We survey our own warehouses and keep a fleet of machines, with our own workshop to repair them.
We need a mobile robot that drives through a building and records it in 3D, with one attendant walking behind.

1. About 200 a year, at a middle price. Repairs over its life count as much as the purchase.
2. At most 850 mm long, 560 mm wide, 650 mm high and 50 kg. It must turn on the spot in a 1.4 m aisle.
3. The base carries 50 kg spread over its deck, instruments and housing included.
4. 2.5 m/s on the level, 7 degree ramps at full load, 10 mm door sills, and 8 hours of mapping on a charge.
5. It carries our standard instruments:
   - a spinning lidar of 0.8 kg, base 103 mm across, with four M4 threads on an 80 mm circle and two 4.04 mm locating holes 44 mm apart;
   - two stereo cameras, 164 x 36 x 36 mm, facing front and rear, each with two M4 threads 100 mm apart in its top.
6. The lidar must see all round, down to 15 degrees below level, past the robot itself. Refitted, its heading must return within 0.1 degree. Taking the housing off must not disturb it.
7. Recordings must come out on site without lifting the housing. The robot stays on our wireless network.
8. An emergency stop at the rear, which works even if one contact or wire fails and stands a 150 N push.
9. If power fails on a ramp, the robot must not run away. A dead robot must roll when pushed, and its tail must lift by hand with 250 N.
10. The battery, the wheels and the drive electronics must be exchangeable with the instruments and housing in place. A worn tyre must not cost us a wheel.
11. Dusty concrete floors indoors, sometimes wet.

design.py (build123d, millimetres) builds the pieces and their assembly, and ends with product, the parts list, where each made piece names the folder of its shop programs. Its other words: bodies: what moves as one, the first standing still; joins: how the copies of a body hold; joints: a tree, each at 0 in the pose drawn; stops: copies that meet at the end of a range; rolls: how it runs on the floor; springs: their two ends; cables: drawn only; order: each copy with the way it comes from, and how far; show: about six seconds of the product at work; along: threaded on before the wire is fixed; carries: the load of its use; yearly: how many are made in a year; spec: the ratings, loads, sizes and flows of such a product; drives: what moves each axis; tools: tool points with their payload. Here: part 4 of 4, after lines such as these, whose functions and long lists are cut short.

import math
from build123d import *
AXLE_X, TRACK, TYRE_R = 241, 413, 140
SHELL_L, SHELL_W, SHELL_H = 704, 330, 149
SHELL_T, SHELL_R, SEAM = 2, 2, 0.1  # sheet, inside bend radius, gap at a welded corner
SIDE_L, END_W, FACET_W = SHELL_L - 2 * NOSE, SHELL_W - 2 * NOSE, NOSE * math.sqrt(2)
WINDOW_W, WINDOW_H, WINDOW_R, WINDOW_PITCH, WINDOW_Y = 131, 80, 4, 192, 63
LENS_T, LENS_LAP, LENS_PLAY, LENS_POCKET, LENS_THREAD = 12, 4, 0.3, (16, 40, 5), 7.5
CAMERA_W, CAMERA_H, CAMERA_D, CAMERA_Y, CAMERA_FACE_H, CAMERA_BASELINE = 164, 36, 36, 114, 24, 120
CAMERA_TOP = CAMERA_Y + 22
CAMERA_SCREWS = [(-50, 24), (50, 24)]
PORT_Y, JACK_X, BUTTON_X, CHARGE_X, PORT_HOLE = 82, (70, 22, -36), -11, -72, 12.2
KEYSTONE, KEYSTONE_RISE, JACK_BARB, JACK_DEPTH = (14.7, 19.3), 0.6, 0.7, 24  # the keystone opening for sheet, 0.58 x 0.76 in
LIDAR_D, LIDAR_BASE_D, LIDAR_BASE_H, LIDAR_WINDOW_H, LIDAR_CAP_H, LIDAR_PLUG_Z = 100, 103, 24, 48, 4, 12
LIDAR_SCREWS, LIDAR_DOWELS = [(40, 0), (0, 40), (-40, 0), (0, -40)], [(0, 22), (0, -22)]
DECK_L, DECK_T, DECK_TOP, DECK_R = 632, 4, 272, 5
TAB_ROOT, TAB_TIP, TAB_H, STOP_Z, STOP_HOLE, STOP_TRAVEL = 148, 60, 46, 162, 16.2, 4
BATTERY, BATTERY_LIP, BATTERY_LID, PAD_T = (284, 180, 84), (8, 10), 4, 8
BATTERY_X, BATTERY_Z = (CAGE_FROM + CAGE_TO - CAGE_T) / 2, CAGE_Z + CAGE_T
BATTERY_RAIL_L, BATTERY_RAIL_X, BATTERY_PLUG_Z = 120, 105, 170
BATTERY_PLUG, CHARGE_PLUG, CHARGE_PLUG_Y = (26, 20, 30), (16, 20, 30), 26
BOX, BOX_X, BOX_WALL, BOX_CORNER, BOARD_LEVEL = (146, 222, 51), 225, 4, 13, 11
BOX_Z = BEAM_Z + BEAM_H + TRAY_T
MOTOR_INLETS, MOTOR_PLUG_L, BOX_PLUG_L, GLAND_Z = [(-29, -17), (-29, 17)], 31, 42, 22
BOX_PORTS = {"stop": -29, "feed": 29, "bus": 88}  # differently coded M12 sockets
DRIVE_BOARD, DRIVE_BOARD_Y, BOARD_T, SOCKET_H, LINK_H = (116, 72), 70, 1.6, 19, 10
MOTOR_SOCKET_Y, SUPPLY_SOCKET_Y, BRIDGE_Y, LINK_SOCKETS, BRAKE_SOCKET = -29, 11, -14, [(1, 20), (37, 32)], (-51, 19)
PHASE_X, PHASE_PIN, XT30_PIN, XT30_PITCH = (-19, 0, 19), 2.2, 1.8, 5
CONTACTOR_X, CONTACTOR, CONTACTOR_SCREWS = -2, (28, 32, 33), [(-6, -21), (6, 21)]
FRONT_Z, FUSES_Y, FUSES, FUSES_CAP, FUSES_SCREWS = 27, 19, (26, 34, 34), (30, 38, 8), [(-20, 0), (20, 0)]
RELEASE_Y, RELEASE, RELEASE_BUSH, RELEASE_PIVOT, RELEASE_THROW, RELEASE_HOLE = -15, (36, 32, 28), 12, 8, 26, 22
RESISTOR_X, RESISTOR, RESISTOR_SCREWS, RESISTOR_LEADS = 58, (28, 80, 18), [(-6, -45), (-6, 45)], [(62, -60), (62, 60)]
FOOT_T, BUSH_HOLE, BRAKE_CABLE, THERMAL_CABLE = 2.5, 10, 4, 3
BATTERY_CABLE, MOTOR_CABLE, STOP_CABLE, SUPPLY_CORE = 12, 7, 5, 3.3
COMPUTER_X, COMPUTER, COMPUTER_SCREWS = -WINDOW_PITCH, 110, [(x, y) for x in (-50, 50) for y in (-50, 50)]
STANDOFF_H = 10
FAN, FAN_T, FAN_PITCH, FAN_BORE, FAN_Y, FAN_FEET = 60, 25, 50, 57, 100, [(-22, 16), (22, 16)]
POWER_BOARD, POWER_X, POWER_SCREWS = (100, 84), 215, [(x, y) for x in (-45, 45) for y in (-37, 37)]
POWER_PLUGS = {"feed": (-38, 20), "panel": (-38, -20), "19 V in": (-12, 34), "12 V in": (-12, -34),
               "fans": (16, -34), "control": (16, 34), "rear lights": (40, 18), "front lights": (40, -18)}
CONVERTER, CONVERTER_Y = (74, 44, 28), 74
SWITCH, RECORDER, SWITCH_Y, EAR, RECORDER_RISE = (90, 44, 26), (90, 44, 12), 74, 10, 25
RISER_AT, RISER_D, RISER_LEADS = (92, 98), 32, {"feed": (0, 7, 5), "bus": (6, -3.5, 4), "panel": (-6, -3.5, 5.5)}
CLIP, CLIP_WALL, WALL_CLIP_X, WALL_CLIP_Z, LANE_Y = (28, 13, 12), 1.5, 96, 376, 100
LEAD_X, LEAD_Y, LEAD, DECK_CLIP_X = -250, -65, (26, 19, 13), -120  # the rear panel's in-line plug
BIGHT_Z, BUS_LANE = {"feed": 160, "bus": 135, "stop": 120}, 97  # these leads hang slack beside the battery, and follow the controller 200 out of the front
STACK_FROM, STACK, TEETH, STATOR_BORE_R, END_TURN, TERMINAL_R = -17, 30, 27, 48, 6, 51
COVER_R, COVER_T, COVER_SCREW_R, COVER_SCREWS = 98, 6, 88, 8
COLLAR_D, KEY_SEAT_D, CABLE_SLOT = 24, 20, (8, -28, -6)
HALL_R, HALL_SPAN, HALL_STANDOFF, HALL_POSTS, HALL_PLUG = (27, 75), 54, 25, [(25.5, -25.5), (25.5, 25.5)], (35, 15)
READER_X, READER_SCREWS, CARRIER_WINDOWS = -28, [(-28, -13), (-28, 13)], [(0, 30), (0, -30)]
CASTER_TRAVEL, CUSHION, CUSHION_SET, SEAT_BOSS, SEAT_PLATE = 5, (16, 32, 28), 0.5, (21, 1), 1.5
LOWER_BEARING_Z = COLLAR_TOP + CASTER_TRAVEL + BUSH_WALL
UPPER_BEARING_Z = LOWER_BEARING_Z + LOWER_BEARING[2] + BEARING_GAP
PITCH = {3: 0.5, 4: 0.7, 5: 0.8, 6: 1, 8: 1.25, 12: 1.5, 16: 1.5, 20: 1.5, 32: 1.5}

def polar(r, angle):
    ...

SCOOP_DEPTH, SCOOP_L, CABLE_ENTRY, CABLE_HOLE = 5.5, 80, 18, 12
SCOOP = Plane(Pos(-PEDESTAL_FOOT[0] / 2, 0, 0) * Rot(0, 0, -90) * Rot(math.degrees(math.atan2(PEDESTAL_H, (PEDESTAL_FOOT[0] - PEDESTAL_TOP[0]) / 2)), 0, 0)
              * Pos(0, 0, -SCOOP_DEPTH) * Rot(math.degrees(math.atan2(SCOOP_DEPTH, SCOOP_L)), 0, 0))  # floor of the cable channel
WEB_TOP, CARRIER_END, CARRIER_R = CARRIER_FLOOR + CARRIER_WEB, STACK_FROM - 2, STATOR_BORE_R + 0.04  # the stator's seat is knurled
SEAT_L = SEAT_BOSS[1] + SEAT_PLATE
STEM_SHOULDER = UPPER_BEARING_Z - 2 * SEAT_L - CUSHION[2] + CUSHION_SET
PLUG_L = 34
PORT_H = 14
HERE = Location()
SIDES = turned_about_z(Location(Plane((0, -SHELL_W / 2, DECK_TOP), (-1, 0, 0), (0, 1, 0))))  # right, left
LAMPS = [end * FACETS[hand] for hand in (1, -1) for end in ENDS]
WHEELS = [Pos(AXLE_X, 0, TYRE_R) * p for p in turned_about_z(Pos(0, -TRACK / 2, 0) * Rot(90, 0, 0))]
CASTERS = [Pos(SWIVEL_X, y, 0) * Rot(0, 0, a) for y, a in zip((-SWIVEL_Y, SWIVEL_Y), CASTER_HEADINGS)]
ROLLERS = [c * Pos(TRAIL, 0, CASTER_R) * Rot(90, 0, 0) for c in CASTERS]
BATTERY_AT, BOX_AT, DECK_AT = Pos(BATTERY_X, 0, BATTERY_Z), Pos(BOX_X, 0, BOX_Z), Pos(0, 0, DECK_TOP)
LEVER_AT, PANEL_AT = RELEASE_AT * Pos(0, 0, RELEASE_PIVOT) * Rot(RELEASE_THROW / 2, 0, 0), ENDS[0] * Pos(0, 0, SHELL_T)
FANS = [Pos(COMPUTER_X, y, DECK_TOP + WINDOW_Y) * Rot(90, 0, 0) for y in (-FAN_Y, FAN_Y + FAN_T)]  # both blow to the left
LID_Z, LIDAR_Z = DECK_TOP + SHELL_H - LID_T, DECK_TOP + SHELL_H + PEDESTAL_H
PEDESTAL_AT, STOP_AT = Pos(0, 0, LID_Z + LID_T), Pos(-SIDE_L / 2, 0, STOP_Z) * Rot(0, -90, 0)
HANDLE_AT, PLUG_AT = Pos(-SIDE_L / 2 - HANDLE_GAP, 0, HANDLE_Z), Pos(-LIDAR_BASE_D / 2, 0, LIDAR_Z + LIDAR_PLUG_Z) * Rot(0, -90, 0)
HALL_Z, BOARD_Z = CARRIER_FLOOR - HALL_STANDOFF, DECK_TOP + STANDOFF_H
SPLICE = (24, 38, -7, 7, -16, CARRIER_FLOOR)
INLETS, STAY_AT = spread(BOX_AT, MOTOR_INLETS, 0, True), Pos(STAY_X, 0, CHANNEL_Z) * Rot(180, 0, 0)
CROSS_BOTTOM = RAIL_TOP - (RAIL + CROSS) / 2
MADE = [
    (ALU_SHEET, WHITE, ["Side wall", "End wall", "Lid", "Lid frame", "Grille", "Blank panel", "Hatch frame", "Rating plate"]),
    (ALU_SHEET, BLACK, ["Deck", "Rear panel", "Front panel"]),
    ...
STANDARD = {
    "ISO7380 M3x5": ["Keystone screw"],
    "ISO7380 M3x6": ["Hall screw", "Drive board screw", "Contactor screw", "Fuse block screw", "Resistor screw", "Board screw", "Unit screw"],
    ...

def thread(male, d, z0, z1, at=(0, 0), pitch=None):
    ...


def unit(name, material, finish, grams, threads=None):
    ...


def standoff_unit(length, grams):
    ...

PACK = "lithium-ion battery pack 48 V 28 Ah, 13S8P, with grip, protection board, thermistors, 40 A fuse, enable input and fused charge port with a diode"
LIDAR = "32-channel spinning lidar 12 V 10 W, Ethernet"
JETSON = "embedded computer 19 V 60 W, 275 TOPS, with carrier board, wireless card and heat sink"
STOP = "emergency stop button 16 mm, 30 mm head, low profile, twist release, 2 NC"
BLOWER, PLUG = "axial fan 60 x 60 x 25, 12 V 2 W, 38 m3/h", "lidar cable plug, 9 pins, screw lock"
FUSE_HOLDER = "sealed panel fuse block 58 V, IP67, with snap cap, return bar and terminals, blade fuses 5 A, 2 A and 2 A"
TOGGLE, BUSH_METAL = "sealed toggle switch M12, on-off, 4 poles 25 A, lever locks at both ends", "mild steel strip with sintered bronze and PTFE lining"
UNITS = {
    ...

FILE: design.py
    "Panel lead socket": unit("keyed in-line socket, 8 pins 10 A, with a self-adhesive foot", "pa6", "white plastic", 8),
    "Panel lead plug": unit("keyed in-line plug, 8 pins 10 A, latching", "pa6", "white plastic", 8),
    "Hall standoff": standoff_unit(HALL_STANDOFF, 5.4),
    "Recorder standoff": standoff_unit(RECORDER_RISE, 5.4),
    "Recorder screw": unit("knurled thumb screw M3 x 6, head 8 x 16, stainless", "stainless steel", "stainless steel", 5.5, [thread(True, 3, 0, -6)]),
    "Standoff": standoff_unit(STANDOFF_H, 2.2),
    "Panel stud": unit("weld stud M4 x 10, ISO 13918 PT, aluminium", "aluminium 5052-H32", "aluminium", 0.4, [thread(True, 4, 0.8, 10)]),
    "Panel nut": unit("flange nut M4, DIN 6923", "steel", "zinc steel", 1.3, [thread(False, 4, 0, 4.5)]),
    "Socket nut": unit("panel nut M12 x 1", "brass", "nickel", 1.5, [thread(False, 12, 0, 2.5, pitch=1)]),
    "Battery gland": unit("cable gland M20 x 1.5 for 7 to 13 mm", "pa6", "black plastic", 11, [thread(True, 20, 0, -8)]),
    "Deck gland": unit("split cable gland M32 x 1.5 for 3 cables with their plugs on", "pa6", "black plastic", 28, [thread(True, RISER_D, 0, -8)]),
    "Deck gland nut": unit("gland lock nut M32 x 1.5", "brass", "nickel", 10, [thread(False, RISER_D, 0, 3.5)]),
    "Pedestal grommet": unit("rubber cable grommet 12 x 8 x 3, white", "rubber", "white rubber", 0.8) | {"flexible": True},
    "Battery case": unit(PACK, "aluminium", "#1b1b1d paint", 1080),
    "Battery lid": unit(PACK, "aluminium", "#1b1b1d paint", 480),
    "Battery cells": unit(PACK, "steel", "#3f7fc0 plastic", 5400),
    "Battery board": unit(PACK, "FR4", "green plastic", 120),
    "Battery plug": unit("keyed battery plug, 2 pins 60 A, angled, latching", "pa6", "black plastic", 22),
    "Charge plug": unit("keyed plug, 2 pins 10 A and 2 signals, angled, latching", "pa6", "black plastic", 10),
    "Contactor": unit("DC contactor 60 V 50 A, 48 V 2 W coil with diode", "pbt", "black plastic", 70),
    "Fuse block": unit(FUSE_HOLDER, "pbt", "black plastic", 44),
    "Fuse cap": unit(FUSE_HOLDER, "PC", "dark grey plastic", 3),
    "Release switch": unit(TOGGLE, "bakelite", "black plastic", 60, [thread(True, 12, 0.5, RELEASE_BUSH, pitch=1)]),
    "Release lever": unit(TOGGLE, "brass", "chrome", 7),
    "Release nut": unit("panel nut M12 x 1", "brass", "nickel", 1.5, [thread(False, 12, 0, 2.5, pitch=1)]),
    "Resistor bush": unit("sealing cable grommet 10 x 4 x 4, IP67, silicone", "silicone", "black rubber", 0.7) | {"flexible": True},
    "Brake resistor": unit("sealed aluminium-clad resistor 3.3 ohm 100 W, 2500 J in 3 s, with thermal switch that opens at 100 C, leads and plug", "aluminium", "aluminium", 105),
    "Thermal pad": unit("thermal gap pad 56 x 14 x 8, 3 W/mK", "silicone", "blue rubber", 14),  # drawn squeezed to 7
    "Motor socket": unit("keyed motor connector, 3 pins 30 A and 8 signals", "pa6", "yellow plastic", 9),
    "Supply socket": unit("keyed supply connector, 2 pins 30 A", "pa6", "yellow plastic", 5),
    "Brake socket": unit("keyed connector, 2 sleeves 30 A", "pa6", "yellow plastic", 4),
    "CAN socket": unit("keyed signal connector, 8 pins 2 A", "pa6", "white plastic", 2),
    "Stop button": unit(STOP, "pa6", "chrome", 14, [thread(True, 16, -0.5, -10, pitch=1)]),
    "Stop button head": unit(STOP, "pa6", "#b0141c plastic", 6),
    "Stop button nut": unit("panel nut M16 x 1", "pa6", "grey plastic", 1.5, [thread(False, 16, 0, 4, pitch=1)]),
    "Carrier board": unit(JETSON, "FR4", "green plastic", 160),
    "Compute module": unit(JETSON, "aluminium", "black paint", 620),
    "Computer converter": unit("DC-DC converter 48 V to 19 V 100 W", "aluminium", "aluminium", 170),
    "Sensor converter": unit("DC-DC converter 48 V to 12 V 60 W", "aluminium", "aluminium", 160),
    "Ethernet switch": unit("Ethernet switch, 5 ports, 12 V 3 W, with power pass-through", "steel", "dark blue paint", 150),
    "Recording drive": unit("solid-state drive 2 TB, USB, 5 V 3 W", "aluminium", "grey paint", 90),
    "Fan": unit(BLOWER, "pbt", "black plastic", 38),
    "Fan rotor": unit(BLOWER, "pbt", "dark grey plastic", 26),
    "Diamond pin": unit("diamond dowel pin, hardened and ground steel, press-in shank 4 m6 x 6, head 4.02 x 4", "steel", "bright steel", 0.8),
    "Lidar base": unit(LIDAR, "aluminium", "#c4c6c8 paint", 380, [thread(False, 4, 0, 8, p) for p in LIDAR_SCREWS] + [
        {"male": False, "d": 10, "pitch": 0.75, "from": [-LIDAR_BASE_D / 2, 0, LIDAR_PLUG_Z], "to": [10 - LIDAR_BASE_D / 2, 0, LIDAR_PLUG_Z]}]),
    "Lidar rotor": unit(LIDAR, "aluminium", "dark grey paint", 290),
    "Lidar window": unit(LIDAR, "PC", "#08080a plastic", 50),
    "Lidar cap": unit(LIDAR, "aluminium", "#b9b8b4 paint", 80),
    "Lidar plug": unit(PLUG, "brass", "nickel", 12, [thread(True, 10, 0, -8, pitch=0.75)]),
    "Lidar plug boot": unit(PLUG, "PVC", "black plastic", 2),
    "Camera": unit("stereo camera 12 V 2 W, 120 mm baseline, with inertial sensor", "aluminium", "#17151a paint", 230, [
        {"male": False, "d": 4, "pitch": PITCH[4], "from": [x, CAMERA_TOP, z], "to": [x, CAMERA_TOP - 8, z]} for x, z in CAMERA_SCREWS]),
    "Antenna": unit("self-adhesive Wi-Fi antenna 90 x 20", "FR4", "black plastic", 3),
    "Network socket": unit("keystone RJ45 socket, snap-in", "ABS", "black plastic", 6),
    "USB socket": unit("keystone twin USB socket, snap-in", "ABS", "#77797c plastic", 6),
    "Power button": unit("push button 12 mm, latching, 2 poles, 24 V 1 A", "stainless steel", "stainless steel", 9, [thread(True, 12, 0.5, 12, pitch=1)]),
    "Charge socket": unit("GX12 panel socket, 4 pins, 125 V 5 A", "zinc", "nickel", 7, [thread(True, 12, 0.5, 12, pitch=1)]),
}
PIECES = {name: {"folder": name.lower().replace(" ", "_"), "material": material, "finish": finish} for material, finish, names in MADE for name in names}
PIECES |= {name: {"bought": size} for size, names in STANDARD.items() for name in names} | UNITS
for bright in ("Lid screw", "Pedestal screw", "Saddle screw", "Earth screw"):
    PIECES[bright]["finish"] = "stainless steel"


def copies(name, count, set_=0):
    """The copies of a piece in one of several like sets."""
    return [f"{name}-{set_ * count + k + 1}" for k in range(count)]


def of(set_, *names):
    return [copy for name in names for copy in (copies(*name, set_) if isinstance(name, tuple) else copies(name, 1, set_))]


def point(place, x=0.0, y=0.0, z=0.0):
    return [round(v, 3) for v in (place * Pos(x, y, z)).position]


def way(place, x=0.0, y=0.0, z=1.0):
    return [round(v, 5) for v in ((place * Pos(x, y, z)).position - place.position).normalized()]


HANDS = ("right", "left")
BODIES = {"frame": ["Rail-1"], "lidar rotor": ["Lidar rotor-1"], "stop button": ["Stop button head-1"], "release lever": ["Release lever-1"]}
JOINTS = [{"name": "lidar", "type": "hinge", "on": "frame", "moves": "lidar rotor", "at": [0, 0, LIDAR_Z + LIDAR_BASE_H], "axis": [0, 0, 1]},
          {"name": "stop", "type": "slide", "on": "frame", "moves": "stop button", "at": point(STOP_AT), "axis": [1, 0, 0], "range": [0, STOP_TRAVEL],
           "holds_by": ["Stop button head-1", "Stop button-1"]},
          {"name": "release", "type": "hinge", "on": "frame", "moves": "release lever", "at": point(LEVER_AT), "axis": [0, -1, 0], "range": [0, RELEASE_THROW],
           "holds_by": ["Release lever-1", "Release switch-1"]}]
STOPS, SPRINGS = [{"joint": "stop", "at": STOP_TRAVEL, "between": ["Stop button head-1", "Stop button-1"]}], []
DRIVE_LIST, JOINS = [], []  # the lidar and the fans turn by themselves when they have power


def join(how, ones, others):
    """Joins each of ones to its partner among others, which they share evenly."""
    ones, others = [ones] if isinstance(ones, str) else ones, [others] if isinstance(others, str) else others
    JOINS.extend([one, others[k * len(others) // len(ones)], how] for k, one in enumerate(ones))


for n, hand in enumerate(HANDS):
    BODIES[f"{hand} wheel"] = of(n, "Rim", "Rotor ring", "Magnet ring", "Motor cover", ("Motor screw", COVER_SCREWS), "Tyre", "Tyre valve", "Valve cap", "Wheel cover",
                                 "Trim ring", ("Wheel cover screw", 3), ("Screw cap", 3), "Encoder ring", "Cover bearing outer", "Rim bearing outer", "Shaft seal", "Cover O-ring")
    lower_seat, upper_seat = copies("Swivel spacer", 2, n)
    BODIES[f"{hand} swivel"] = of(n, "Top bearing inner", "Top bush", "Swivel bearing inner", "Swivel bush") + [upper_seat]
    BODIES[f"{hand} fork"] = of(n, "Fork", "Stem", "Stem washer", "Stem clip", "Cushion", "Caster axle", "Wheel spacer", ("Caster bearing inner", 2)) + [lower_seat]
    BODIES[f"{hand} caster wheel"] = of(n, "Caster core", "Caster tread", ("Caster bearing outer", 2))
    BODIES[f"{hand} fan"] = of(n, "Fan rotor")
    JOINTS += [{"name": f"{hand} drive", "type": "hinge", "on": "frame", "moves": f"{hand} wheel", "at": point(WHEELS[n]), "axis": [0, 1, 0]},
               {"name": f"{hand} swivel", "type": "hinge", "on": "frame", "moves": f"{hand} swivel", "at": point(CASTERS[n], z=UPPER_BEARING_Z), "axis": [0, 0, 1]},
               {"name": f"{hand} suspension", "type": "slide", "on": f"{hand} swivel", "moves": f"{hand} fork", "at": point(CASTERS[n], z=LOWER_BEARING_Z), "axis": [0, 0, 1],
                "range": [0, CASTER_TRAVEL]},
               {"name": f"{hand} caster", "type": "hinge", "on": f"{hand} fork", "moves": f"{hand} caster wheel", "at": point(ROLLERS[n]), "axis": way(ROLLERS[n])},
               {"name": f"{hand} fan", "type": "hinge", "on": "frame", "moves": f"{hand} fan", "at": point(FANS[n], z=FAN_T / 2), "axis": [0, 1, 0]}]
    STOPS += [{"joint": f"{hand} suspension", "at": at, "between": of(n, *pair)} for at, pair in ((0, ("Stem washer", "Top bush")), (CASTER_TRAVEL, ("Stem", "Swivel bush")))]
    SPRINGS += [{"copy": f"Cushion-{n + 1}", "from": [f"{hand} fork", point(CASTERS[n], z=STEM_SHOULDER + SEAT_L)], "to": [f"{hand} swivel", point(CASTERS[n], z=UPPER_BEARING_Z - SEAT_L)]}]
    # 25 kPa of shear in the air gap gives 25 N m; 205 rpm is 3 m/s. 90 kg on 8 degrees asks 9.8 N m of each wheel, and the peak adds 2.4 m/s2.
    # The motors brake electrically, and relays short their windings when the power is off. That is no parking brake: laden, it creeps down 8 degrees at about 0.2 m/s,
    # so it is parked on the level. To push it by hand, the release lever at the front is lifted: it opens two phases of each motor, with or without power.
    DRIVE_LIST += [{"joint": f"{hand} drive", "by": of(n, "Stator", "Magnet ring"), "rated": 10, "peak": 25, "speed": 1230}]
    join("weld", ["Caster beam-1", *copies("Cross tube", 2), *copies("Hoop", 2), *of(n, "Strut")], of(n, "Rail"))  # MIG
    join("weld", ["Lid frame-1", *copies("End wall", 2)], of(n, "Side wall"))  # TIG, dressed
    join("weld", of(n, "Grille", "Blank panel", "Hatch frame"), of(n, "Side wall"))  # spot welds

for how, pairs in {
    "weld": [("Strut", 2, "Axle beam", 1), ("Axle seat", 2, "Axle beam", 1), ("Controller tray", 1, "Axle beam", 1), ("Battery rail", 2, "Cage", 1), ("Battery guide", 2, "Cage", 1),
             ("End wall", 2, "Lid frame", 1), ("Panel stud", 8, "End wall", 2), ("Beam end", 2, "Caster beam", 1), ("Front skirt", 1, "Rear skirt", 1)],
    "press": [("Stator", 2, "Stator carrier", 2), ("Stator carrier", 2, "Axle", 2), ("Axle bung", 2, "Axle", 2), ("Rim bearing outer", 2, "Rim", 2), ("Cover bearing outer", 2, "Motor cover", 2),
              ("Shaft seal", 2, "Motor cover", 2), ("Tyre", 2, "Rim", 2), ("Stem", 2, "Fork", 2), ("Swivel bearing outer", 2, "Swivel housing", 2),
              ("Top bearing outer", 2, "Swivel housing", 2), ("Cage nut", 14, "Cage", 1), ("Deck nut", 6, "Deck", 1), ("Hatch nut", 2, "Hatch frame", 2),
              ("Lid nut", 10, "Lid frame", 1), ("Pedestal nut", 4, "Lid frame", 1), ("Front cover nut", 4, "Front skirt", 1), ("Lidar dowel", 1, "Lidar plate", 1),
              ("Battery plug", 1, "Battery case", 1), ("Charge plug", 1, "Battery case", 1), ("Panel lead plug", 1, "Panel lead socket", 1),
              ("Stay nut", 2, "Stop stay", 1), ("Screw cap", 6, "Wheel cover", 2), ("Housing nut", 8, "Caster beam", 1), ("Stem seal", 2, "Swivel housing", 2),
              ("Keystone standoff", 4, "Rear panel", 1), ("Diamond pin", 1, "Lidar plate", 1)],
    "crimp": [("Rail nut", 8, "Rail", 2)],  # set from one side
    "glue": [("Rotor ring", 2, "Rim", 2), ("Magnet ring", 2, "Rotor ring", 2), ("Encoder ring", 2, "Rim", 2), ("Motor splice", 2, "Stator carrier", 2), ("Trim ring", 2, "Wheel cover", 2),
             ("Right lens", 2, "End wall", 2), ("Left lens", 2, "End wall", 2), ("Antenna", 2, "Hatch", 2), ("Rating plate", 1, "Camera", 1),
             ("Thermal pad", 2, "Controller box", 1), ("Battery lid", 1, "Battery case", 1), ("Battery board", 1, "Battery cells", 1),
             ("Hall latch", 6, "Stator", 2), ("Port bezel", 1, "Rear panel", 1), ("Panel lead socket", 1, "Deck", 1),
             ("Swivel bush", 2, "Swivel bearing inner", 2), ("Top bush", 2, "Top bearing inner", 2)],
    "solder": [("Motor socket", 2, "Drive board", 2), ("Supply socket", 2, "Drive board", 2), ("Brake socket", 2, "Drive board", 2), ("CAN socket", 4, "Drive board", 2),
               ("Hall latch", 6, "Hall board", 2)],
    "snap": [("Network socket", 1, "Keystone plate", 1), ("USB socket", 2, "Keystone plate", 1), ("Circlip", 2, "Axle", 2), ("Stem clip", 2, "Stem", 2),
             ("Pedestal grommet", 1, "Pedestal", 1), ("Resistor bush", 2, "Controller box", 1), ("Fuse cap", 1, "Fuse block", 1)],
}.items():
    for one, count, other, others in pairs:
        join(how, copies(one, count), copies(other, others))
join("glue", copies("Battery pad", 2), ["Retainer-1", "Cage-1"])
join("glue", copies("Fan duct", 4), ["Grille-1", "Fan duct-1", "Grille-2", "Fan duct-3"])
join("glue", copies("Cable clip", 9), [*sorted(2 * copies("Cross tube", 2)), "Deck-1", *sorted(2 * copies("Side wall", 2))])

# ---------------------------------------------------------------- order of assembly
ABOVE, BELOW, AHEAD, BEHIND, RIGHT, LEFT = [0, 0, 1], [0, 0, -1], [1, 0, 0], [-1, 0, 0], [0, -1, 0], [0, 1, 0]


def put(names, source=None, travel=40):
    return {"put": [names] if isinstance(names, str) else names, **({"from": source, "travel": travel} if source else {})}


def group(name, *steps):
    return {"group": name, "steps": list(steps)}


def wheel_steps(n):
    out, back, side = way(WHEELS[n]), way(WHEELS[n], z=-1), way(WHEELS[n], 1, 0, 0)
    hand = HANDS[n]
    return [
        group(f"{hand} stator", put(of(n, "Stator carrier")), put(of(n, "Stator", "Winding"), out, 50), put(of(n, "Motor splice", ("Hall latch", 3)), back),
              put(of(n, ("Hall standoff", 2)), back), put(of(n, "Hall board"), back), put(of(n, ("Hall screw", 2)), back),
              put(of(n, "Encoder reader"), out), put(of(n, ("Reader screw", 2)), out)),
        group(f"{hand} axle", put(of(n, "Axle")), put(of(n, "Key"), side), put(f"@{hand} stator", out, 70), put(of(n, "Circlip"), out)),
        group(f"{hand} rotor", put(of(n, "Rotor ring")), put(of(n, "Magnet ring"), back)),
        group(f"{hand} motor cover", put(of(n, "Motor cover")), put(of(n, "Shaft seal"), out), put(of(n, "Cover bearing inner", "Cover bearing outer"), out),
              put(of(n, "Cover O-ring"), out)),
        group(f"{hand} wheel", put(of(n, "Rim")), put(of(n, "Rim bearing inner", "Rim bearing outer"), back, 60), put(of(n, "Encoder ring"), back, 60),
              put(f"@{hand} rotor", back, 50), put(of(n, "Tyre valve"), back), put(of(n, "Tyre"), back, 70),
              put(f"@{hand} axle", back, 80),  # gripped by its stub in a guided press, against the magnets' pull
              put(f"@{hand} motor cover", back, 80), put(of(n, ("Motor screw", COVER_SCREWS)), back), put(of(n, "Axle bung", "Valve cap"), back)),
        put(f"@{hand} wheel", BELOW, 60), put(of(n, "Axle cap"), BELOW), put(of(n, ("Clamp screw", 4)), BELOW)]


def caster_steps(n):
    hand, (lower_seat, upper_seat), screws = HANDS[n], copies("Swivel spacer", 2, n), copies("Housing screw", 4, n)
    return [
        group(f"{hand} top bearing", put(of(n, "Top bearing inner", "Top bearing outer")), put(of(n, "Top bush"), ABOVE)),
        group(f"{hand} swivel bearing", put(of(n, "Swivel bearing inner", "Swivel bearing outer")), put(of(n, "Swivel bush"), BELOW)),
        # the spring and its seats go in on a dummy pin, which the stem pushes out
        group(f"{hand} swivel", put(of(n, "Swivel housing")), put(f"@{hand} top bearing", BELOW, 80), put(upper_seat, BELOW, 70),
              put(of(n, "Cushion"), BELOW, 70), put(lower_seat, BELOW), put(f"@{hand} swivel bearing", BELOW), put(of(n, "Stem seal"), BELOW)),
        group(f"{hand} caster", put(of(n, "Fork")), put(of(n, "Stem"), ABOVE), put(f"@{hand} swivel", ABOVE, 80), put(of(n, "Stem washer"), ABOVE), put(of(n, "Stem clip"), ABOVE),
              put(of(n, "Caster core", "Caster tread", "Wheel spacer", ("Caster bearing inner", 2), ("Caster bearing outer", 2)), way(CASTERS[n], 1, 0, 0), 110),
              put(of(n, "Caster axle"), way(ROLLERS[n]), 60)),
        # A caster goes on and comes off from below, with the deck in place; the fork is swung aside for each screw
        put(f"@{hand} caster", BELOW, 80), {"put": screws[:2], "path": [[0, 0, -20], [30, 0, 0], [0, 0, -60]]},
        {"put": screws[2:], "path": [[0, 0, -20], [-20, 0, 0], [0, 0, -38], [-100, 0, 0]]}]


def lamp_steps(n, lens_copy):
    inward = way(LAMPS[n])
    return [group(f"lamp {n + 1}", put(lens_copy), put(of(n, "Light board"), inward), put(of(n, ("Light screw", 2)), inward))]


FRAME_STEPS = [
    group("caster beam", put("Caster beam-1"), put(copies("Housing nut", 8), ABOVE)),
    put("Axle beam-1"), put(copies("Axle seat", 2), BELOW), put("Controller tray-1", ABOVE), put(copies("Strut", 2), ABOVE), put(copies("Rail", 2), ABOVE),
    put(copies("Cross tube", 2), ABOVE), put("@caster beam", BEHIND), put(copies("Beam end", 2), ABOVE), put(copies("Hoop", 2), BELOW),
    put(copies("Rail nut", 8), ABOVE), put(copies("Cable clip", 4), BELOW)]
CONTROLLER_STEPS = [
    *[group(f"{hand} drive board", put(of(n, "Drive board")), put(of(n, "Motor socket", "Supply socket", "Brake socket", ("CAN socket", 2)), ABOVE)) for n, hand in enumerate(HANDS)],
    group("controller", put("Controller box-1"), put(copies("Motor inlet", 2), BELOW), put(["Stop socket-1", "Feed socket-1", "Bus socket-1", "Battery gland-1"], BEHIND),
          {"put": ["Release switch-1", "Release lever-1"], "path": [[-RELEASE_BUSH - 0.2, 0, 0], [-20 * v for v in way(LEVER_AT)], [0, 0, 60]]},
          {"put": ["Release nut-1"], "path": [[RELEASE_BUSH - BOX_WALL + 0.2, 0, 0], [20 * v for v in way(LEVER_AT)]]},
          put(["Fuse block-1", "Fuse cap-1"], AHEAD), put(copies("Fuse block screw", 2), AHEAD),
          put(["Brake resistor-1", *copies("Resistor bush", 2)], BELOW), put(copies("Resistor screw", 2), BELOW),
          put(copies("Thermal pad", 2), ABOVE, 60), put("Contactor-1", ABOVE, 60), put(copies("Contactor screw", 2), ABOVE, 60),
          put("@right drive board", ABOVE, 60), put("@left drive board", ABOVE, 60), put(copies("Drive board screw", 8), ABOVE, 60),
          put(["Controller lid-1", "Controller gasket-1"], ABOVE), put(copies("Controller lid screw", 4), ABOVE),
          put(["Stop plug-1", "Feed plug-1", "Bus plug-1"], BEHIND)),
    # The controller is plugged up in front of the skirt, and slides in under the deck. It comes out that way with the battery's and the motors' plugs off.
    {"put": ["@controller"], "path": [[0, 0, 9], [210, 0, 0]]}, put(copies("Controller screw", 4), BELOW), put(copies("Motor plug", 2), BELOW),
    put("Front cover-1", AHEAD), put(copies("Front cover screw", 4), AHEAD)]
BATTERY_STEPS = [  # before the drive wheels, which stand in front of the foremost saddle screws
    group("cage", put("Cage-1"), put(copies("Battery rail", 2), ABOVE, 110), put(copies("Battery guide", 2), ABOVE, 110),
          put(copies("Cage nut", 5), LEFT, 20), put(copies("Cage nut", 5, 1), RIGHT, 20),
          put(copies("Cage nut", 14)[10:], AHEAD, 20), put("Battery pad-2", BEHIND)),
    put("@cage", BEHIND, 320), put(copies("Saddle shim", 4), BEHIND), put(copies("Saddle", 2), RIGHT), put(copies("Saddle", 2, 1), LEFT),
    put(copies("Saddle screw", 4) + ["Earth screw-1"], RIGHT), put(copies("Saddle screw", 4, 1) + ["Earth screw-2"], LEFT),
    put(["Battery case-1", "Battery cells-1", "Battery board-1", "Battery lid-1"], BEHIND, 300),
    group("retainer", put("Retainer-1"), put("Battery pad-1", AHEAD)), put("@retainer", BEHIND), put(copies("Retainer screw", 4), BEHIND)]
SKIRT_STEPS = [
    group("skirt", put("Rear skirt-1"), put("Front skirt-1", ABOVE, 100), put(copies("Front cover nut", 4), BEHIND)), put("@skirt", ABOVE, 130),
    group("stay", put("Stop stay-1"), put(copies("Stay nut", 2), BELOW, 100)), put("@stay", BELOW, 100), put(copies("Stay screw", 2), ABOVE),
    group("handle", put("Handle-1"), put(copies("Handle insert", 2), BELOW)),
    put("@handle", BEHIND), put(copies("Handle screw", 2), AHEAD, 30), put(["Stop button-1", "Stop button head-1"], BEHIND), put("Stop button nut-1", AHEAD, 35)]
DECK_STEPS = [
    *[group(f"{hand} fan", put(of(n, "Fan bracket")), put(of(n, "Fan", "Fan rotor"), (RIGHT, LEFT)[n]), put(copies("Fan nut", 4, n)[::2], BELOW, 20),
            put(copies("Fan nut", 4, n)[1::2], ABOVE, 20), put(of(n, ("Fan screw", 4)), (LEFT, RIGHT)[n]))
      for n, hand in enumerate(HANDS)],
    group("mast", put("Lidar plate-1"), put("Lidar dowel-1", ABOVE), put("Diamond pin-1", ABOVE), put(copies("Lidar post", 4), BELOW), put(copies("Plate screw", 4), ABOVE),
          put(["Lidar base-1", "Lidar rotor-1", "Lidar window-1", "Lidar cap-1"], ABOVE), put(copies("Lidar screw", 4), BELOW, 20)),
    group("deck", put("Deck-1"), put(copies("Deck nut", 6), BELOW), put(["Cable clip-5", "Panel lead socket-1"], ABOVE), put("Deck gland-1", BELOW),
          put("Deck gland nut-1", ABOVE), put(copies("Standoff", 8) + copies("Recorder standoff", 2), ABOVE),
          put(["Carrier board-1", "Compute module-1"], ABOVE), put("Power board-1", ABOVE), put(copies("Board screw", 4) + copies("Computer screw", 4), ABOVE),
          put(["Computer converter-1", "Sensor converter-1", "Ethernet switch-1", "Recording drive-1"], ABOVE), put("@right fan", ABOVE), put("@left fan", ABOVE),
          put(copies("Unit screw", 10) + copies("Recorder screw", 2), ABOVE), put("@mast", ABOVE), put(copies("Post screw", 4), BELOW)),
    put("@deck", ABOVE), put(copies("Deck screw", 8), ABOVE)]
LENSES = copies("Right lens", 2) + copies("Left lens", 2)
SHELL_STEPS = [
    *[group(f"{hand} wall", put(of(n, "Side wall")), put(of(n, "Grille", "Blank panel", "Hatch frame"), (LEFT, RIGHT)[n], 70), put(of(n, "Hatch nut"), (LEFT, RIGHT)[n]))
      for n, hand in enumerate(HANDS)],
    *[group(f"{end} wall", put(of(n, "End wall")), put(of(n, ("Panel stud", 4)), (AHEAD, BEHIND)[n], 60)) for n, end in enumerate(("rear", "front"))],
    group("lid frame", put("Lid frame-1"), put(copies("Lid nut", 10) + copies("Pedestal nut", 4), BELOW)),
    *[step for n, lens_copy in enumerate(LENSES) for step in lamp_steps(n, lens_copy)],
    group("keystones", put("Keystone plate-1"), put(["Network socket-1", *copies("USB socket", 2)], AHEAD)),
    group("rear panel", put("Rear panel-1"), put(copies("Keystone standoff", 4), BEHIND), put("Port bezel-1", BEHIND),
          put(["Power button-1", "Charge socket-1"], BEHIND), put(copies("Socket nut", 2), AHEAD, 50), put("@keystones", AHEAD), put(copies("Keystone screw", 4), AHEAD),
          put("Camera-1", AHEAD), put(copies("Camera screw", 2), ABOVE), put("Rating plate-1", BEHIND)),
    group("front panel", put("Front panel-1"), put("Camera-2", BEHIND), put(copies("Camera screw", 2, 1), ABOVE)),
    group("enclosure", put("@lid frame"), put("@right wall", RIGHT, 60), put("@left wall", LEFT, 60), put("@rear wall", BEHIND, 60), put("@front wall", AHEAD, 60),
          *[{"put": [f"@lamp {n + 1}"], "path": [[95 * v for v in way(lamp)], [0, 0, -150]]} for n, lamp in enumerate(LAMPS)],
          put(["Fan duct-1", "Cable clip-6", "Cable clip-7"], LEFT), put(["Fan duct-3", "Cable clip-8", "Cable clip-9"], RIGHT),
          put("Fan duct-2", LEFT), put("Fan duct-4", RIGHT),
          put("@rear panel", AHEAD, 60), put("@front panel", BEHIND, 60), put(copies("Panel nut", 4), AHEAD, 20), put(copies("Panel nut", 4, 1), BEHIND, 20)),
    put("@enclosure", ABOVE, 310), *[{"put": copies("Wall washer", 3, n), "path": [[0, 0, 125], [0, inward, 0], [0, 0, 40]]} for n, inward in enumerate((8, -8))],
    put(copies("Wall screw", 6), ABOVE, 160), put("Panel lead plug-1", BEHIND, 15),
    put("Lid-1", ABOVE, 160), put(copies("Lid screw", 10), ABOVE),
    group("pedestal", put("Pedestal-1"), put("Pedestal grommet-1", way(SCOOP.location))), put("@pedestal", ABOVE, 160), put(copies("Pedestal screw", 4), ABOVE),
    put(["Lidar plug-1", "Lidar plug boot-1"], BEHIND)]
LAST_STEPS = [step for n, (hand, out) in enumerate(zip(HANDS, (RIGHT, LEFT))) for step in (
    group(f"{hand} hatch", put(of(n, "Hatch")), put(of(n, "Antenna"), (LEFT, RIGHT)[n])), put(f"@{hand} hatch", out), put(of(n, "Hatch screw"), out),
    put(of(n, "Wheel cover"), out), put(of(n, ("Wheel cover screw", 3)), out), put(of(n, "Trim ring", ("Screw cap", 3)), out))]


def cable(d, corners, place=HERE, finish="black rubber", radius=None):
    """A cable on the frame through corners, each rounded at three and a half diameters."""
    spots = [(place * Pos(*c)).position if not isinstance(c, Vector) else c for c in corners]
    legs = [(b - a).normalized() for a, b in zip(spots, spots[1:])]
    through = [(spots[0], legs[0])]
    for spot, before, after in zip(spots[1:], legs, legs[1:]):
        reach = (radius or 3.5 * d) * math.tan(math.radians(before.get_angle(after)) / 2)
        through += [(spot - before * reach, before), (spot + after * reach, after)]
    through.append((spots[-1], legs[-1]))
    through = [b for a, b in zip([None] + through, through) if a is None or (b[0] - a[0]).length > 0.5]
    return {"d": d, "finish": finish, "through": [["frame", [round(v, 2) for v in p], [round(v, 4) for v in t]] for p, t in through]}


def spot(place, x=0.0, y=0.0, z=0.0):
    return (place * Pos(x, y, z)).position


def plug(name, dx=0.0, dy=0.0, z=BOARD_Z + BOARD_T):
    return POWER_X + POWER_PLUGS[name][0] + dx, POWER_PLUGS[name][1] + dy, z


def from_plug(name, z, dx=0.0, dy=0.0):
    return [plug(name, dx, dy), plug(name, dx, dy, z)]


INLET_X, IN_BOX, PLUG_END = BOX_X + MOTOR_INLETS[0][0], BOX_Z + GLAND_Z, BOX_X - BOX[0] / 2 - BOX_PLUG_L
SOCKET_Z, LOOM_Z, ON_DECK, BY_WALL = BOX_Z + 29, CROSS_BOTTOM - CLIP_WALL - CLIP[1] / 2, DECK_TOP + LEAD[2] / 2, SHELL_W / 2 - 9
PC_REAR, PC_FRONT, PC_Z, PORT_Z = COMPUTER_X - COMPUTER / 2, COMPUTER_X + COMPUTER / 2, BOARD_Z + 9, DECK_TOP + PORT_Y
CAMERA_BACK, CAMERA_Z = SHELL_L / 2 - 2 * SHELL_T - CAMERA_D, DECK_TOP + CAMERA_Y
ENTRY = PEDESTAL_AT * SCOOP.location * Pos(0, CABLE_ENTRY, 0)
FEED_RISER, BUS_RISER, PANEL_RISER = ((RISER_AT[0] + x, RISER_AT[1] + y) for x, y, _ in RISER_LEADS.values())
# In the box, from the middle of its underside: the faces that leads end on, and the levels at which they cross the boards
RELAY_BACK, RELAY_FRONT, RELAY_TOP = CONTACTOR_X - CONTACTOR[0] / 2, CONTACTOR_X + CONTACTOR[0] / 2, BOX_WALL + CONTACTOR[2]
FUSES_BACK, RELEASE_BACK, BAY_LANE, RELEASE_LANE = BOX[0] / 2 - FUSES[2], BOX[0] / 2 - BOX_WALL - RELEASE[2], 29, 21
LINK_TOP, SOCKET_TOP, LINK_Z, SUPPLY_Z = BOARD_LEVEL + BOARD_T + LINK_H, BOARD_LEVEL + BOARD_T + SOCKET_H, 36, 48
(LINK_X, LINK_Y), (EDGE_X, EDGE_Y) = ((x, DRIVE_BOARD_Y + y) for x, y in LINK_SOCKETS)
BRAKE_AT, SOCKET_FACE = (-BRAKE_SOCKET[0], -DRIVE_BOARD_Y - BRAKE_SOCKET[1]), DRIVE_BOARD_Y + MOTOR_SOCKET_Y - 5


def to_battery(lane, plug_y):
    """Back through a clip under the rear cross tube, beside the battery's way out, then across and down into a plug on it."""
    x = BATTERY_X - BATTERY[0] / 2 - 21
    return [(x, lane, LOOM_Z), (x, plug_y, LOOM_Z), (x, plug_y, BATTERY_PLUG_Z + BATTERY_PLUG[1] / 2)]


def to_fuses(y):
    """From a socket in the box's rear wall, over a motor's leads and past the contactor."""
    return [(8 - BOX[0] / 2, y, GLAND_Z), (-55, y, GLAND_Z), (-40, y, 41)]


def bight(name, down, up):
    """A lead hangs down at one place, and rises at another to the level of the controller's plugs."""
    return [(*down, BIGHT_Z[name]), (*up, BIGHT_Z[name]), (*up, IN_BOX)]


def from_resistor(n):
    """Out of an end of the brake resistor, and up through its bush."""
    x, y = RESISTOR_LEADS[n]
    return [(x, math.copysign(RESISTOR[1] / 2, y), -13), (x, y, -13)]


CABLES = [
    cable(6, [spot(PLUG_AT, z=PLUG_L), (-113, 0, LIDAR_Z + LIDAR_PLUG_Z), spot(ENTRY, z=19), spot(ENTRY, z=-26), (-70, 0, 325), (-70, -SWITCH_Y - 8, 325),
              (-70, -SWITCH_Y - 8, 286), (-SWITCH[0] / 2, -SWITCH_Y - 8, 286)], radius=19),
    cable(BATTERY_CABLE, [(BOX_X + RELAY_BACK, 0, IN_BOX), (85, 0, IN_BOX), (15, 2 - LANE_Y, IN_BOX), (-30, 2 - LANE_Y, IN_BOX), (-68, 2 - LANE_Y, LOOM_Z), *to_battery(2 - LANE_Y, 0)], radius=37),
    cable(STOP_CABLE, [spot(STOP_AT, 7.8, 0, -24), (24 - SIDE_L / 2, 0, IN_BOX), (-190, -50, IN_BOX), (-150, -10 - LANE_Y, LOOM_Z), (50, -10 - LANE_Y, LOOM_Z),
                       *bight("stop", (50, -10 - LANE_Y), (90, -10 - LANE_Y)), (90, BOX_PORTS["stop"], IN_BOX), (PLUG_END, BOX_PORTS["stop"], IN_BOX)]),
    cable(5, [*from_plug("feed", 320), (*FEED_RISER, 320), *bight("feed", FEED_RISER, (28, FEED_RISER[1])), (28, BOX_PORTS["feed"], IN_BOX), (PLUG_END, BOX_PORTS["feed"], IN_BOX)], finish="red rubber"),
    cable(4, [(PC_FRONT, 10, PC_Z), (45, 10, PC_Z), (75, 10, 305), (*BUS_RISER, 305), (*BUS_RISER, 230), *bight("bus", (BUS_RISER[0], BUS_LANE), (45, BUS_LANE))[:2],
              (45, BUS_LANE, 190), (45, BOX_PORTS["bus"], IN_BOX), (PLUG_END, BOX_PORTS["bus"], IN_BOX)], finish="purple rubber"),
    cable(4, [*to_fuses(BOX_PORTS["feed"]), (FUSES_BACK, BAY_LANE, 41)], BOX_AT, "red rubber"),
    cable(4, [*to_fuses(BOX_PORTS["stop"]), (26, -BAY_LANE, 41), (26, 12, 41), (FUSES_BACK, 12, 41)], BOX_AT, radius=12.5),
    *[cable(d, [(RELAY_FRONT, y, z), (FUSES_BACK, y, z)], BOX_AT, colour) for d, y, z, colour in ((SUPPLY_CORE, 9, 27, "red rubber"), (SUPPLY_CORE, 13.5, 27, "black rubber"), (2, 11, 31.5, "grey rubber"))],
    cable(3.5, [(FUSES_BACK, 20, LINK_Z), (21, 20, LINK_Z), (21, -EDGE_Y, LINK_Z), (-EDGE_X, -EDGE_Y, LINK_Z), (-EDGE_X, -EDGE_Y, LINK_TOP)], BOX_AT, "purple rubber"),
    cable(3.5, [(-LINK_X, -LINK_Y, LINK_TOP), (-LINK_X, -LINK_Y, SUPPLY_Z), (EDGE_X, -LINK_Y, SUPPLY_Z), (EDGE_X, EDGE_Y, SUPPLY_Z), (EDGE_X, EDGE_Y, LINK_TOP)], BOX_AT, "purple rubber"),
    cable(2.5, [(LINK_X, LINK_Y, LINK_TOP), (LINK_X, LINK_Y, 34), (-25, LINK_Y + 8, 34), (-45, LINK_Y + 8, GLAND_Z), (-56, LINK_Y + 8, GLAND_Z), (8 - BOX[0] / 2, BOX_PORTS["bus"] + 5, GLAND_Z)],
          BOX_AT, "purple rubber"),
    cable(BRAKE_CABLE, [*from_resistor(0), (*RESISTOR_LEADS[0], SUPPLY_Z), (*BRAKE_AT, SUPPLY_Z), (*BRAKE_AT, SOCKET_TOP)], BOX_AT, "white rubber", 12.5),
    cable(THERMAL_CABLE, [*from_resistor(1), (*RESISTOR_LEADS[1], LINK_Z), (RESISTOR_LEADS[1][0], FUSES_Y + FUSES[0] / 2, LINK_Z)], BOX_AT, "white rubber"),
    cable(4.5, [spot(PANEL_AT, CHARGE_X, PORT_Y, 16), (-305, CHARGE_X, PORT_Z), (-297, LEAD_Y - 5, ON_DECK), (LEAD_X - LEAD[0], LEAD_Y - 5, ON_DECK)]),
    cable(3.5, [spot(PANEL_AT, BUTTON_X, PORT_Y, 22), (-312, BUTTON_X, PORT_Z), (-306, LEAD_Y + 5, 322), (-294, LEAD_Y + 5, ON_DECK), (LEAD_X - LEAD[0], LEAD_Y + 5, ON_DECK)], finish="grey rubber"),
    cable(5.5, [(LEAD_X + LEAD[0], LEAD_Y, ON_DECK), (-105, LEAD_Y, ON_DECK), (-75, -42, ON_DECK), (48, -42, ON_DECK), (PANEL_RISER[0], -25, 317), (*PANEL_RISER, 317), (*PANEL_RISER, 218),
                (62, LANE_Y - 3, 218), (40, LANE_Y - 3, LOOM_Z), *to_battery(LANE_Y - 3, CHARGE_PLUG_Y)], radius=17),
    cable(3.5, [(LEAD_X + LEAD[0], LEAD_Y - 6, ON_DECK), (-103, LEAD_Y - 6, ON_DECK), (-73, -48, ON_DECK), (105, -48, ON_DECK), (140, -20, 315), *from_plug("panel", 315)[::-1]], finish="grey rubber"),
    cable(4, [(-SWITCH[0] / 2, -60, PC_Z), (-85, -60, PC_Z), (-110, -38, PC_Z), (PC_FRONT, -38, PC_Z)], finish="blue rubber"),
    cable(4, [(-RECORDER[0] / 2, 58, DECK_TOP + RECORDER_RISE + 6), (-85, 58, DECK_TOP + RECORDER_RISE + 6), (-110, 38, PC_Z), (PC_FRONT, 38, PC_Z)]),
    cable(3, [(-CAMERA_BACK, 0, CAMERA_Z), (-268, 0, CAMERA_Z), (-268, 0, PC_Z), (PC_REAR, 0, PC_Z)]),
    cable(3, [(CAMERA_BACK, -10, CAMERA_Z), (290, -10, CAMERA_Z), (270, -BY_WALL, CAMERA_Z), (-115, -BY_WALL, CAMERA_Z), (-115, -10, CAMERA_Z), (-115, -10, PC_Z), (PC_FRONT, -10, PC_Z)]),
    *[cable(4, [spot(PANEL_AT, y, PORT_Y, JACK_DEPTH), (-290, y, PORT_Z), (-290, to, PC_Z), (PC_REAR, to, PC_Z)], finish="grey rubber")
      for y, to in zip(JACK_X, (38, 20, -34))],
    *[cable(3, [*from_plug(name, 294), (plug(name)[0], math.copysign(CONVERTER_Y - CONVERTER[1] / 2, POWER_PLUGS[name][1]), 294)], finish="red rubber", radius=9.5)
      for name in ("19 V in", "12 V in")],
    cable(4, [(POWER_X - CONVERTER[0] / 2, 60, PC_Z), (120, 60, PC_Z), (80, 43, PC_Z), (-70, 43, PC_Z), (-100, 26, PC_Z), (PC_FRONT, 26, PC_Z)], finish="red rubber"),
    cable(3, [(POWER_X - CONVERTER[0] / 2, -62, 288), (SWITCH[0] / 2, -62, 288)], finish="red rubber"),
    cable(3, [*from_plug("control", 335), (70, 17, 335), (-105, 17, 335), (-105, 17, PC_Z), (PC_FRONT, 17, PC_Z)], finish="grey rubber"),
]
for n, s in enumerate((-1, 1)):
    wheel, bore = WHEELS[n], CABLE_SLOT[1] + 17
    inlet_y, supply_y, poles_y = MOTOR_INLETS[n][1], s * (DRIVE_BOARD_Y + SUPPLY_SOCKET_Y), (-RELEASE_LANE, -6)[n]
    CABLES += [
        cable(MOTOR_CABLE, [(SPLICE[0], 0, bore), (0, 0, bore), Vector(AXLE_X, inlet_y, TYRE_R), Vector(INLET_X, inlet_y, TYRE_R), spot(INLETS[n], z=MOTOR_PLUG_L)], wheel, radius=21.5),
        # One phase and the screened signals go straight to the board; the other two phases go by way of the release switch
        cable(5, [(INLET_X, inlet_y - 2 * s, BOX_Z + 8), (INLET_X, inlet_y - 2 * s, SOCKET_Z), (BOX_X - 8, s * SOCKET_FACE, SOCKET_Z)], radius=15.5),
        cable(4, [(MOTOR_INLETS[n][0], s * RELEASE_LANE, 8), (MOTOR_INLETS[n][0], s * RELEASE_LANE, 21), *[(28, RELEASE_LANE, 21), (28, poles_y, 21)] * n, (RELEASE_BACK, poles_y, 21)],
              BOX_AT, "yellow rubber", 12.5),
        cable(4, [(RELEASE_BACK, poles_y, 16), (PHASE_X[-1], poles_y, 16), (PHASE_X[-1], s * SOCKET_FACE, 16)], BOX_AT, "blue rubber", 12.5),
        *[cable(1.8, [(34, 5.5 * k, SPLICE[4]), (34, 5.5 * k, -22), (*polar(TERMINAL_R, k * 360 / TEETH), -22)], wheel, colour, 5.6)
          for k, colour in ((-1, "yellow rubber"), (0, "green rubber"), (1, "blue rubber"))],
        cable(2, [(HALL_PLUG[0], SPLICE[3], -10), (*HALL_PLUG, -10), (*HALL_PLUG, HALL_Z)], wheel, "grey rubber", 6.5),
        cable(2, [(READER_X, 0, WEB_TOP), (READER_X, 0, -5), (READER_X, -18, -5), (29, -18, -5), (29, SPLICE[2], -5)], wheel, "grey rubber"),
        *[cable(SUPPLY_CORE, [(x, s * 10, RELAY_TOP), (x, s * 10, SUPPLY_Z), (x, supply_y, SUPPLY_Z), (x, supply_y, SOCKET_TOP)], BOX_AT, colour, 10.5)
          for x, colour in ((s * XT30_PITCH / 2, "red rubber"), (-s * XT30_PITCH / 2, "black rubber"))],
        cable(2, [*from_plug("fans", 345, dx=s * 1.5), (130, s * 112, 345), (COMPUTER_X + FAN / 2, s * 112, 345)], finish="red rubber"),
        cable(1.5, [spot(SIDES[n], s * -30, WINDOW_Y - 12, SHELL_T + 1), (-30, s * 104, DECK_TOP + WINDOW_Y - 12), (-124, s * 104, DECK_TOP + WINDOW_Y - 12),
                    (-124, s * 30, DECK_TOP + WINDOW_Y - 12), (PC_FRONT - 6, s * 30, DECK_TOP + WINDOW_Y - 12), (PC_FRONT - 6, s * 30, BOARD_Z + BOARD_T + PORT_H)]),
    ]
for lamp in LAMPS:
    near, run = spot(lamp, z=LENS_T + 32), WALL_CLIP_Z
    s = math.copysign(1, near.Y)
    name, along = ("rear lights", [(POWER_X + 40, s * BY_WALL, run), (-255, s * BY_WALL, run)]) if near.X < 0 else ("front lights", [(POWER_X + 55, s * 85, run - 10)])
    CABLES.append(cable(3.2, [*from_plug(name, along[0][2], dy=s * 1.7), *along, near, spot(lamp, z=LENS_T + BOARD_T)], finish="white rubber"))

product = {
    "name": "Warehouse mapping robot",
    "yearly": 200,
    "pieces": PIECES,
    "bodies": BODIES,
    "joins": JOINS,
    "joints": JOINTS,
    "drives": DRIVE_LIST,
    "tools": [{"on": "Deck-1", "at": [0, 0, DECK_TOP], "payload_kg": 50}],
    "carries": [{"on": ["Deck-1"], "newtons": 490}],
    "stops": STOPS,
    "springs": SPRINGS,
    "rolls": {"along": [1, 0, 0], "wheels": [["right drive", "Tyre-1"], ["left drive", "Tyre-2"]]},
    # Supply rails and what they feed:
    #   48 V, 40 A: battery (fuse and protection inside) > plug > battery cable, 2 x 6 mm2 > contactor's line terminals > fuse block beside them.
    #     The power button's first pole closes the battery's enable input through the panel lead, and the power board's relay lies across it. Released, its second pole
    #     stops the drives and tells the computer to shut down; 35 s later the relay drops, and everything is off.
    #   48 V drive, 2 x 20 A peak: contactor > supply cores, 2.5 mm2 > drive boards.
    #   Braking, 17 A: right drive board's rail > its 10 A fuse > brake resistor > its chopper, in at 56.3 V, or at 54.7 V while the boards brake on a full pack.
    #     The boards read its duty and slow the robot to keep it under 100 W. On for 1 s, it pulls PERMIT low; at 100 C its thermal switch opens the stop loop.
    #   48 V logic, 2 A fuse: fuse block > link cables > both drive boards' 12 V step-down, so they stay awake and brake when the contactor is open.
    #   48 V stop loop, 2 A fuse: fuse block > thermal switch > stop cable > button's first contact > the boards' precharge, and contactor's coil > the boards' coil switch.
    #     After a restart from the computer the boards charge the rail through a PTC each, for 0.6 s at most if it does not rise, and then close the contactor.
    #     The button's second contact holds the boards' stop input at 0 V. Opened, they brake at once, and 1.5 s later a timer of their own shuts the gate drivers.
    #     A channel that disagrees with the other, or a rail that stays up because the contactor has welded, bars the restart.
    #   PERMIT, 12 V: drive boards > link cables > fuse block's terminal > third core of the deck feed > power board. The released power button, a plugged-in charger
    #     or either board's chopper guard pulls it low, which opens the contactor and shuts the bridges, whatever the programs do.
    #   Motors, 6 A rated and 16 A peak: drive board's bridge > release switch (two phases) > inlet and plug > motor cable (3 x 1.5 mm2 and 8 screened signals) > splice > winding.
    #     Whenever a bridge is shut or dead, two relays on its board fall back and short the three phases. With the release lever up, the windings are open and the wheels coast.
    #   5 V, 50 mA: drive board > its 100 mA fuse > motor cable > splice > Hall latches and encoder reader; the latches are pulled up to 3.3 V, and every line is filtered, on the drive board.
    #   48 V deck, 5 A fuse: fuse block > feed socket > deck feed, 3 x 0.75 mm2 > power board's fuses > both converters and its own step-down.
    #   19 V, 5 A: converter > computer > cameras (coax), recording drive and rear sockets (USB), antennas.
    #   12 V, 5 A: converter > Ethernet switch > lidar.
    #   12 V, 1 A: power board's step-down > both fans, and four light boards, which the computer dims through the control cable.
    #   CAN: computer (terminated) > bus socket > left drive board > right drive board, whose two switches set its terminator and its address.
    #   Charging, 54.6 V 4 A: rear socket > in-line plug > panel lead > battery's charge port, whose diode keeps the socket's pins dead.
    #     The charger's plug bridges the socket's other two pins, which go to the power board's panel plug; the control cable tells the computer.
    "cables": CABLES,
    "order": FRAME_STEPS + BATTERY_STEPS + wheel_steps(0) + wheel_steps(1) + SKIRT_STEPS + DECK_STEPS + caster_steps(0) + caster_steps(1)
             + CONTROLLER_STEPS + SHELL_STEPS + LAST_STEPS + [put(["Battery plug-1", "Charge plug-1"], BEHIND)],
    "show": [{"light": True, "move": {"right swivel": -70, "left swivel": -46, "roll": 80, "lidar": 360}, "seconds": 1},
             {"move": {"roll": 900, "right caster": -620, "left caster": -620, "lidar": 1440, "right fan": 1440, "left fan": 1440}, "seconds": 2.5},
             {"move": {"right swivel": 110, "left swivel": 134, "roll": 820, "lidar": 1800}, "seconds": 1},
             {"move": {"roll": 0, "right caster": -1240, "left caster": -1240, "lidar": 2880, "right fan": 2880, "left fan": 2880}, "seconds": 2},
             {"move": {"stop": STOP_TRAVEL}, "seconds": 0.5}],
    "spec": {"size": [759, 499, 565], "grams": 43600, "volts": 48, "watts": 120, "run_hours": 8,
             "loads": [{"on": "Handle-1", "newtons": 250, "way": [0, 0, 1]}, {"on": "Stop button-1", "newtons": 150, "way": [1, 0, 0]}]},  # the stay behind the tab takes the push
}
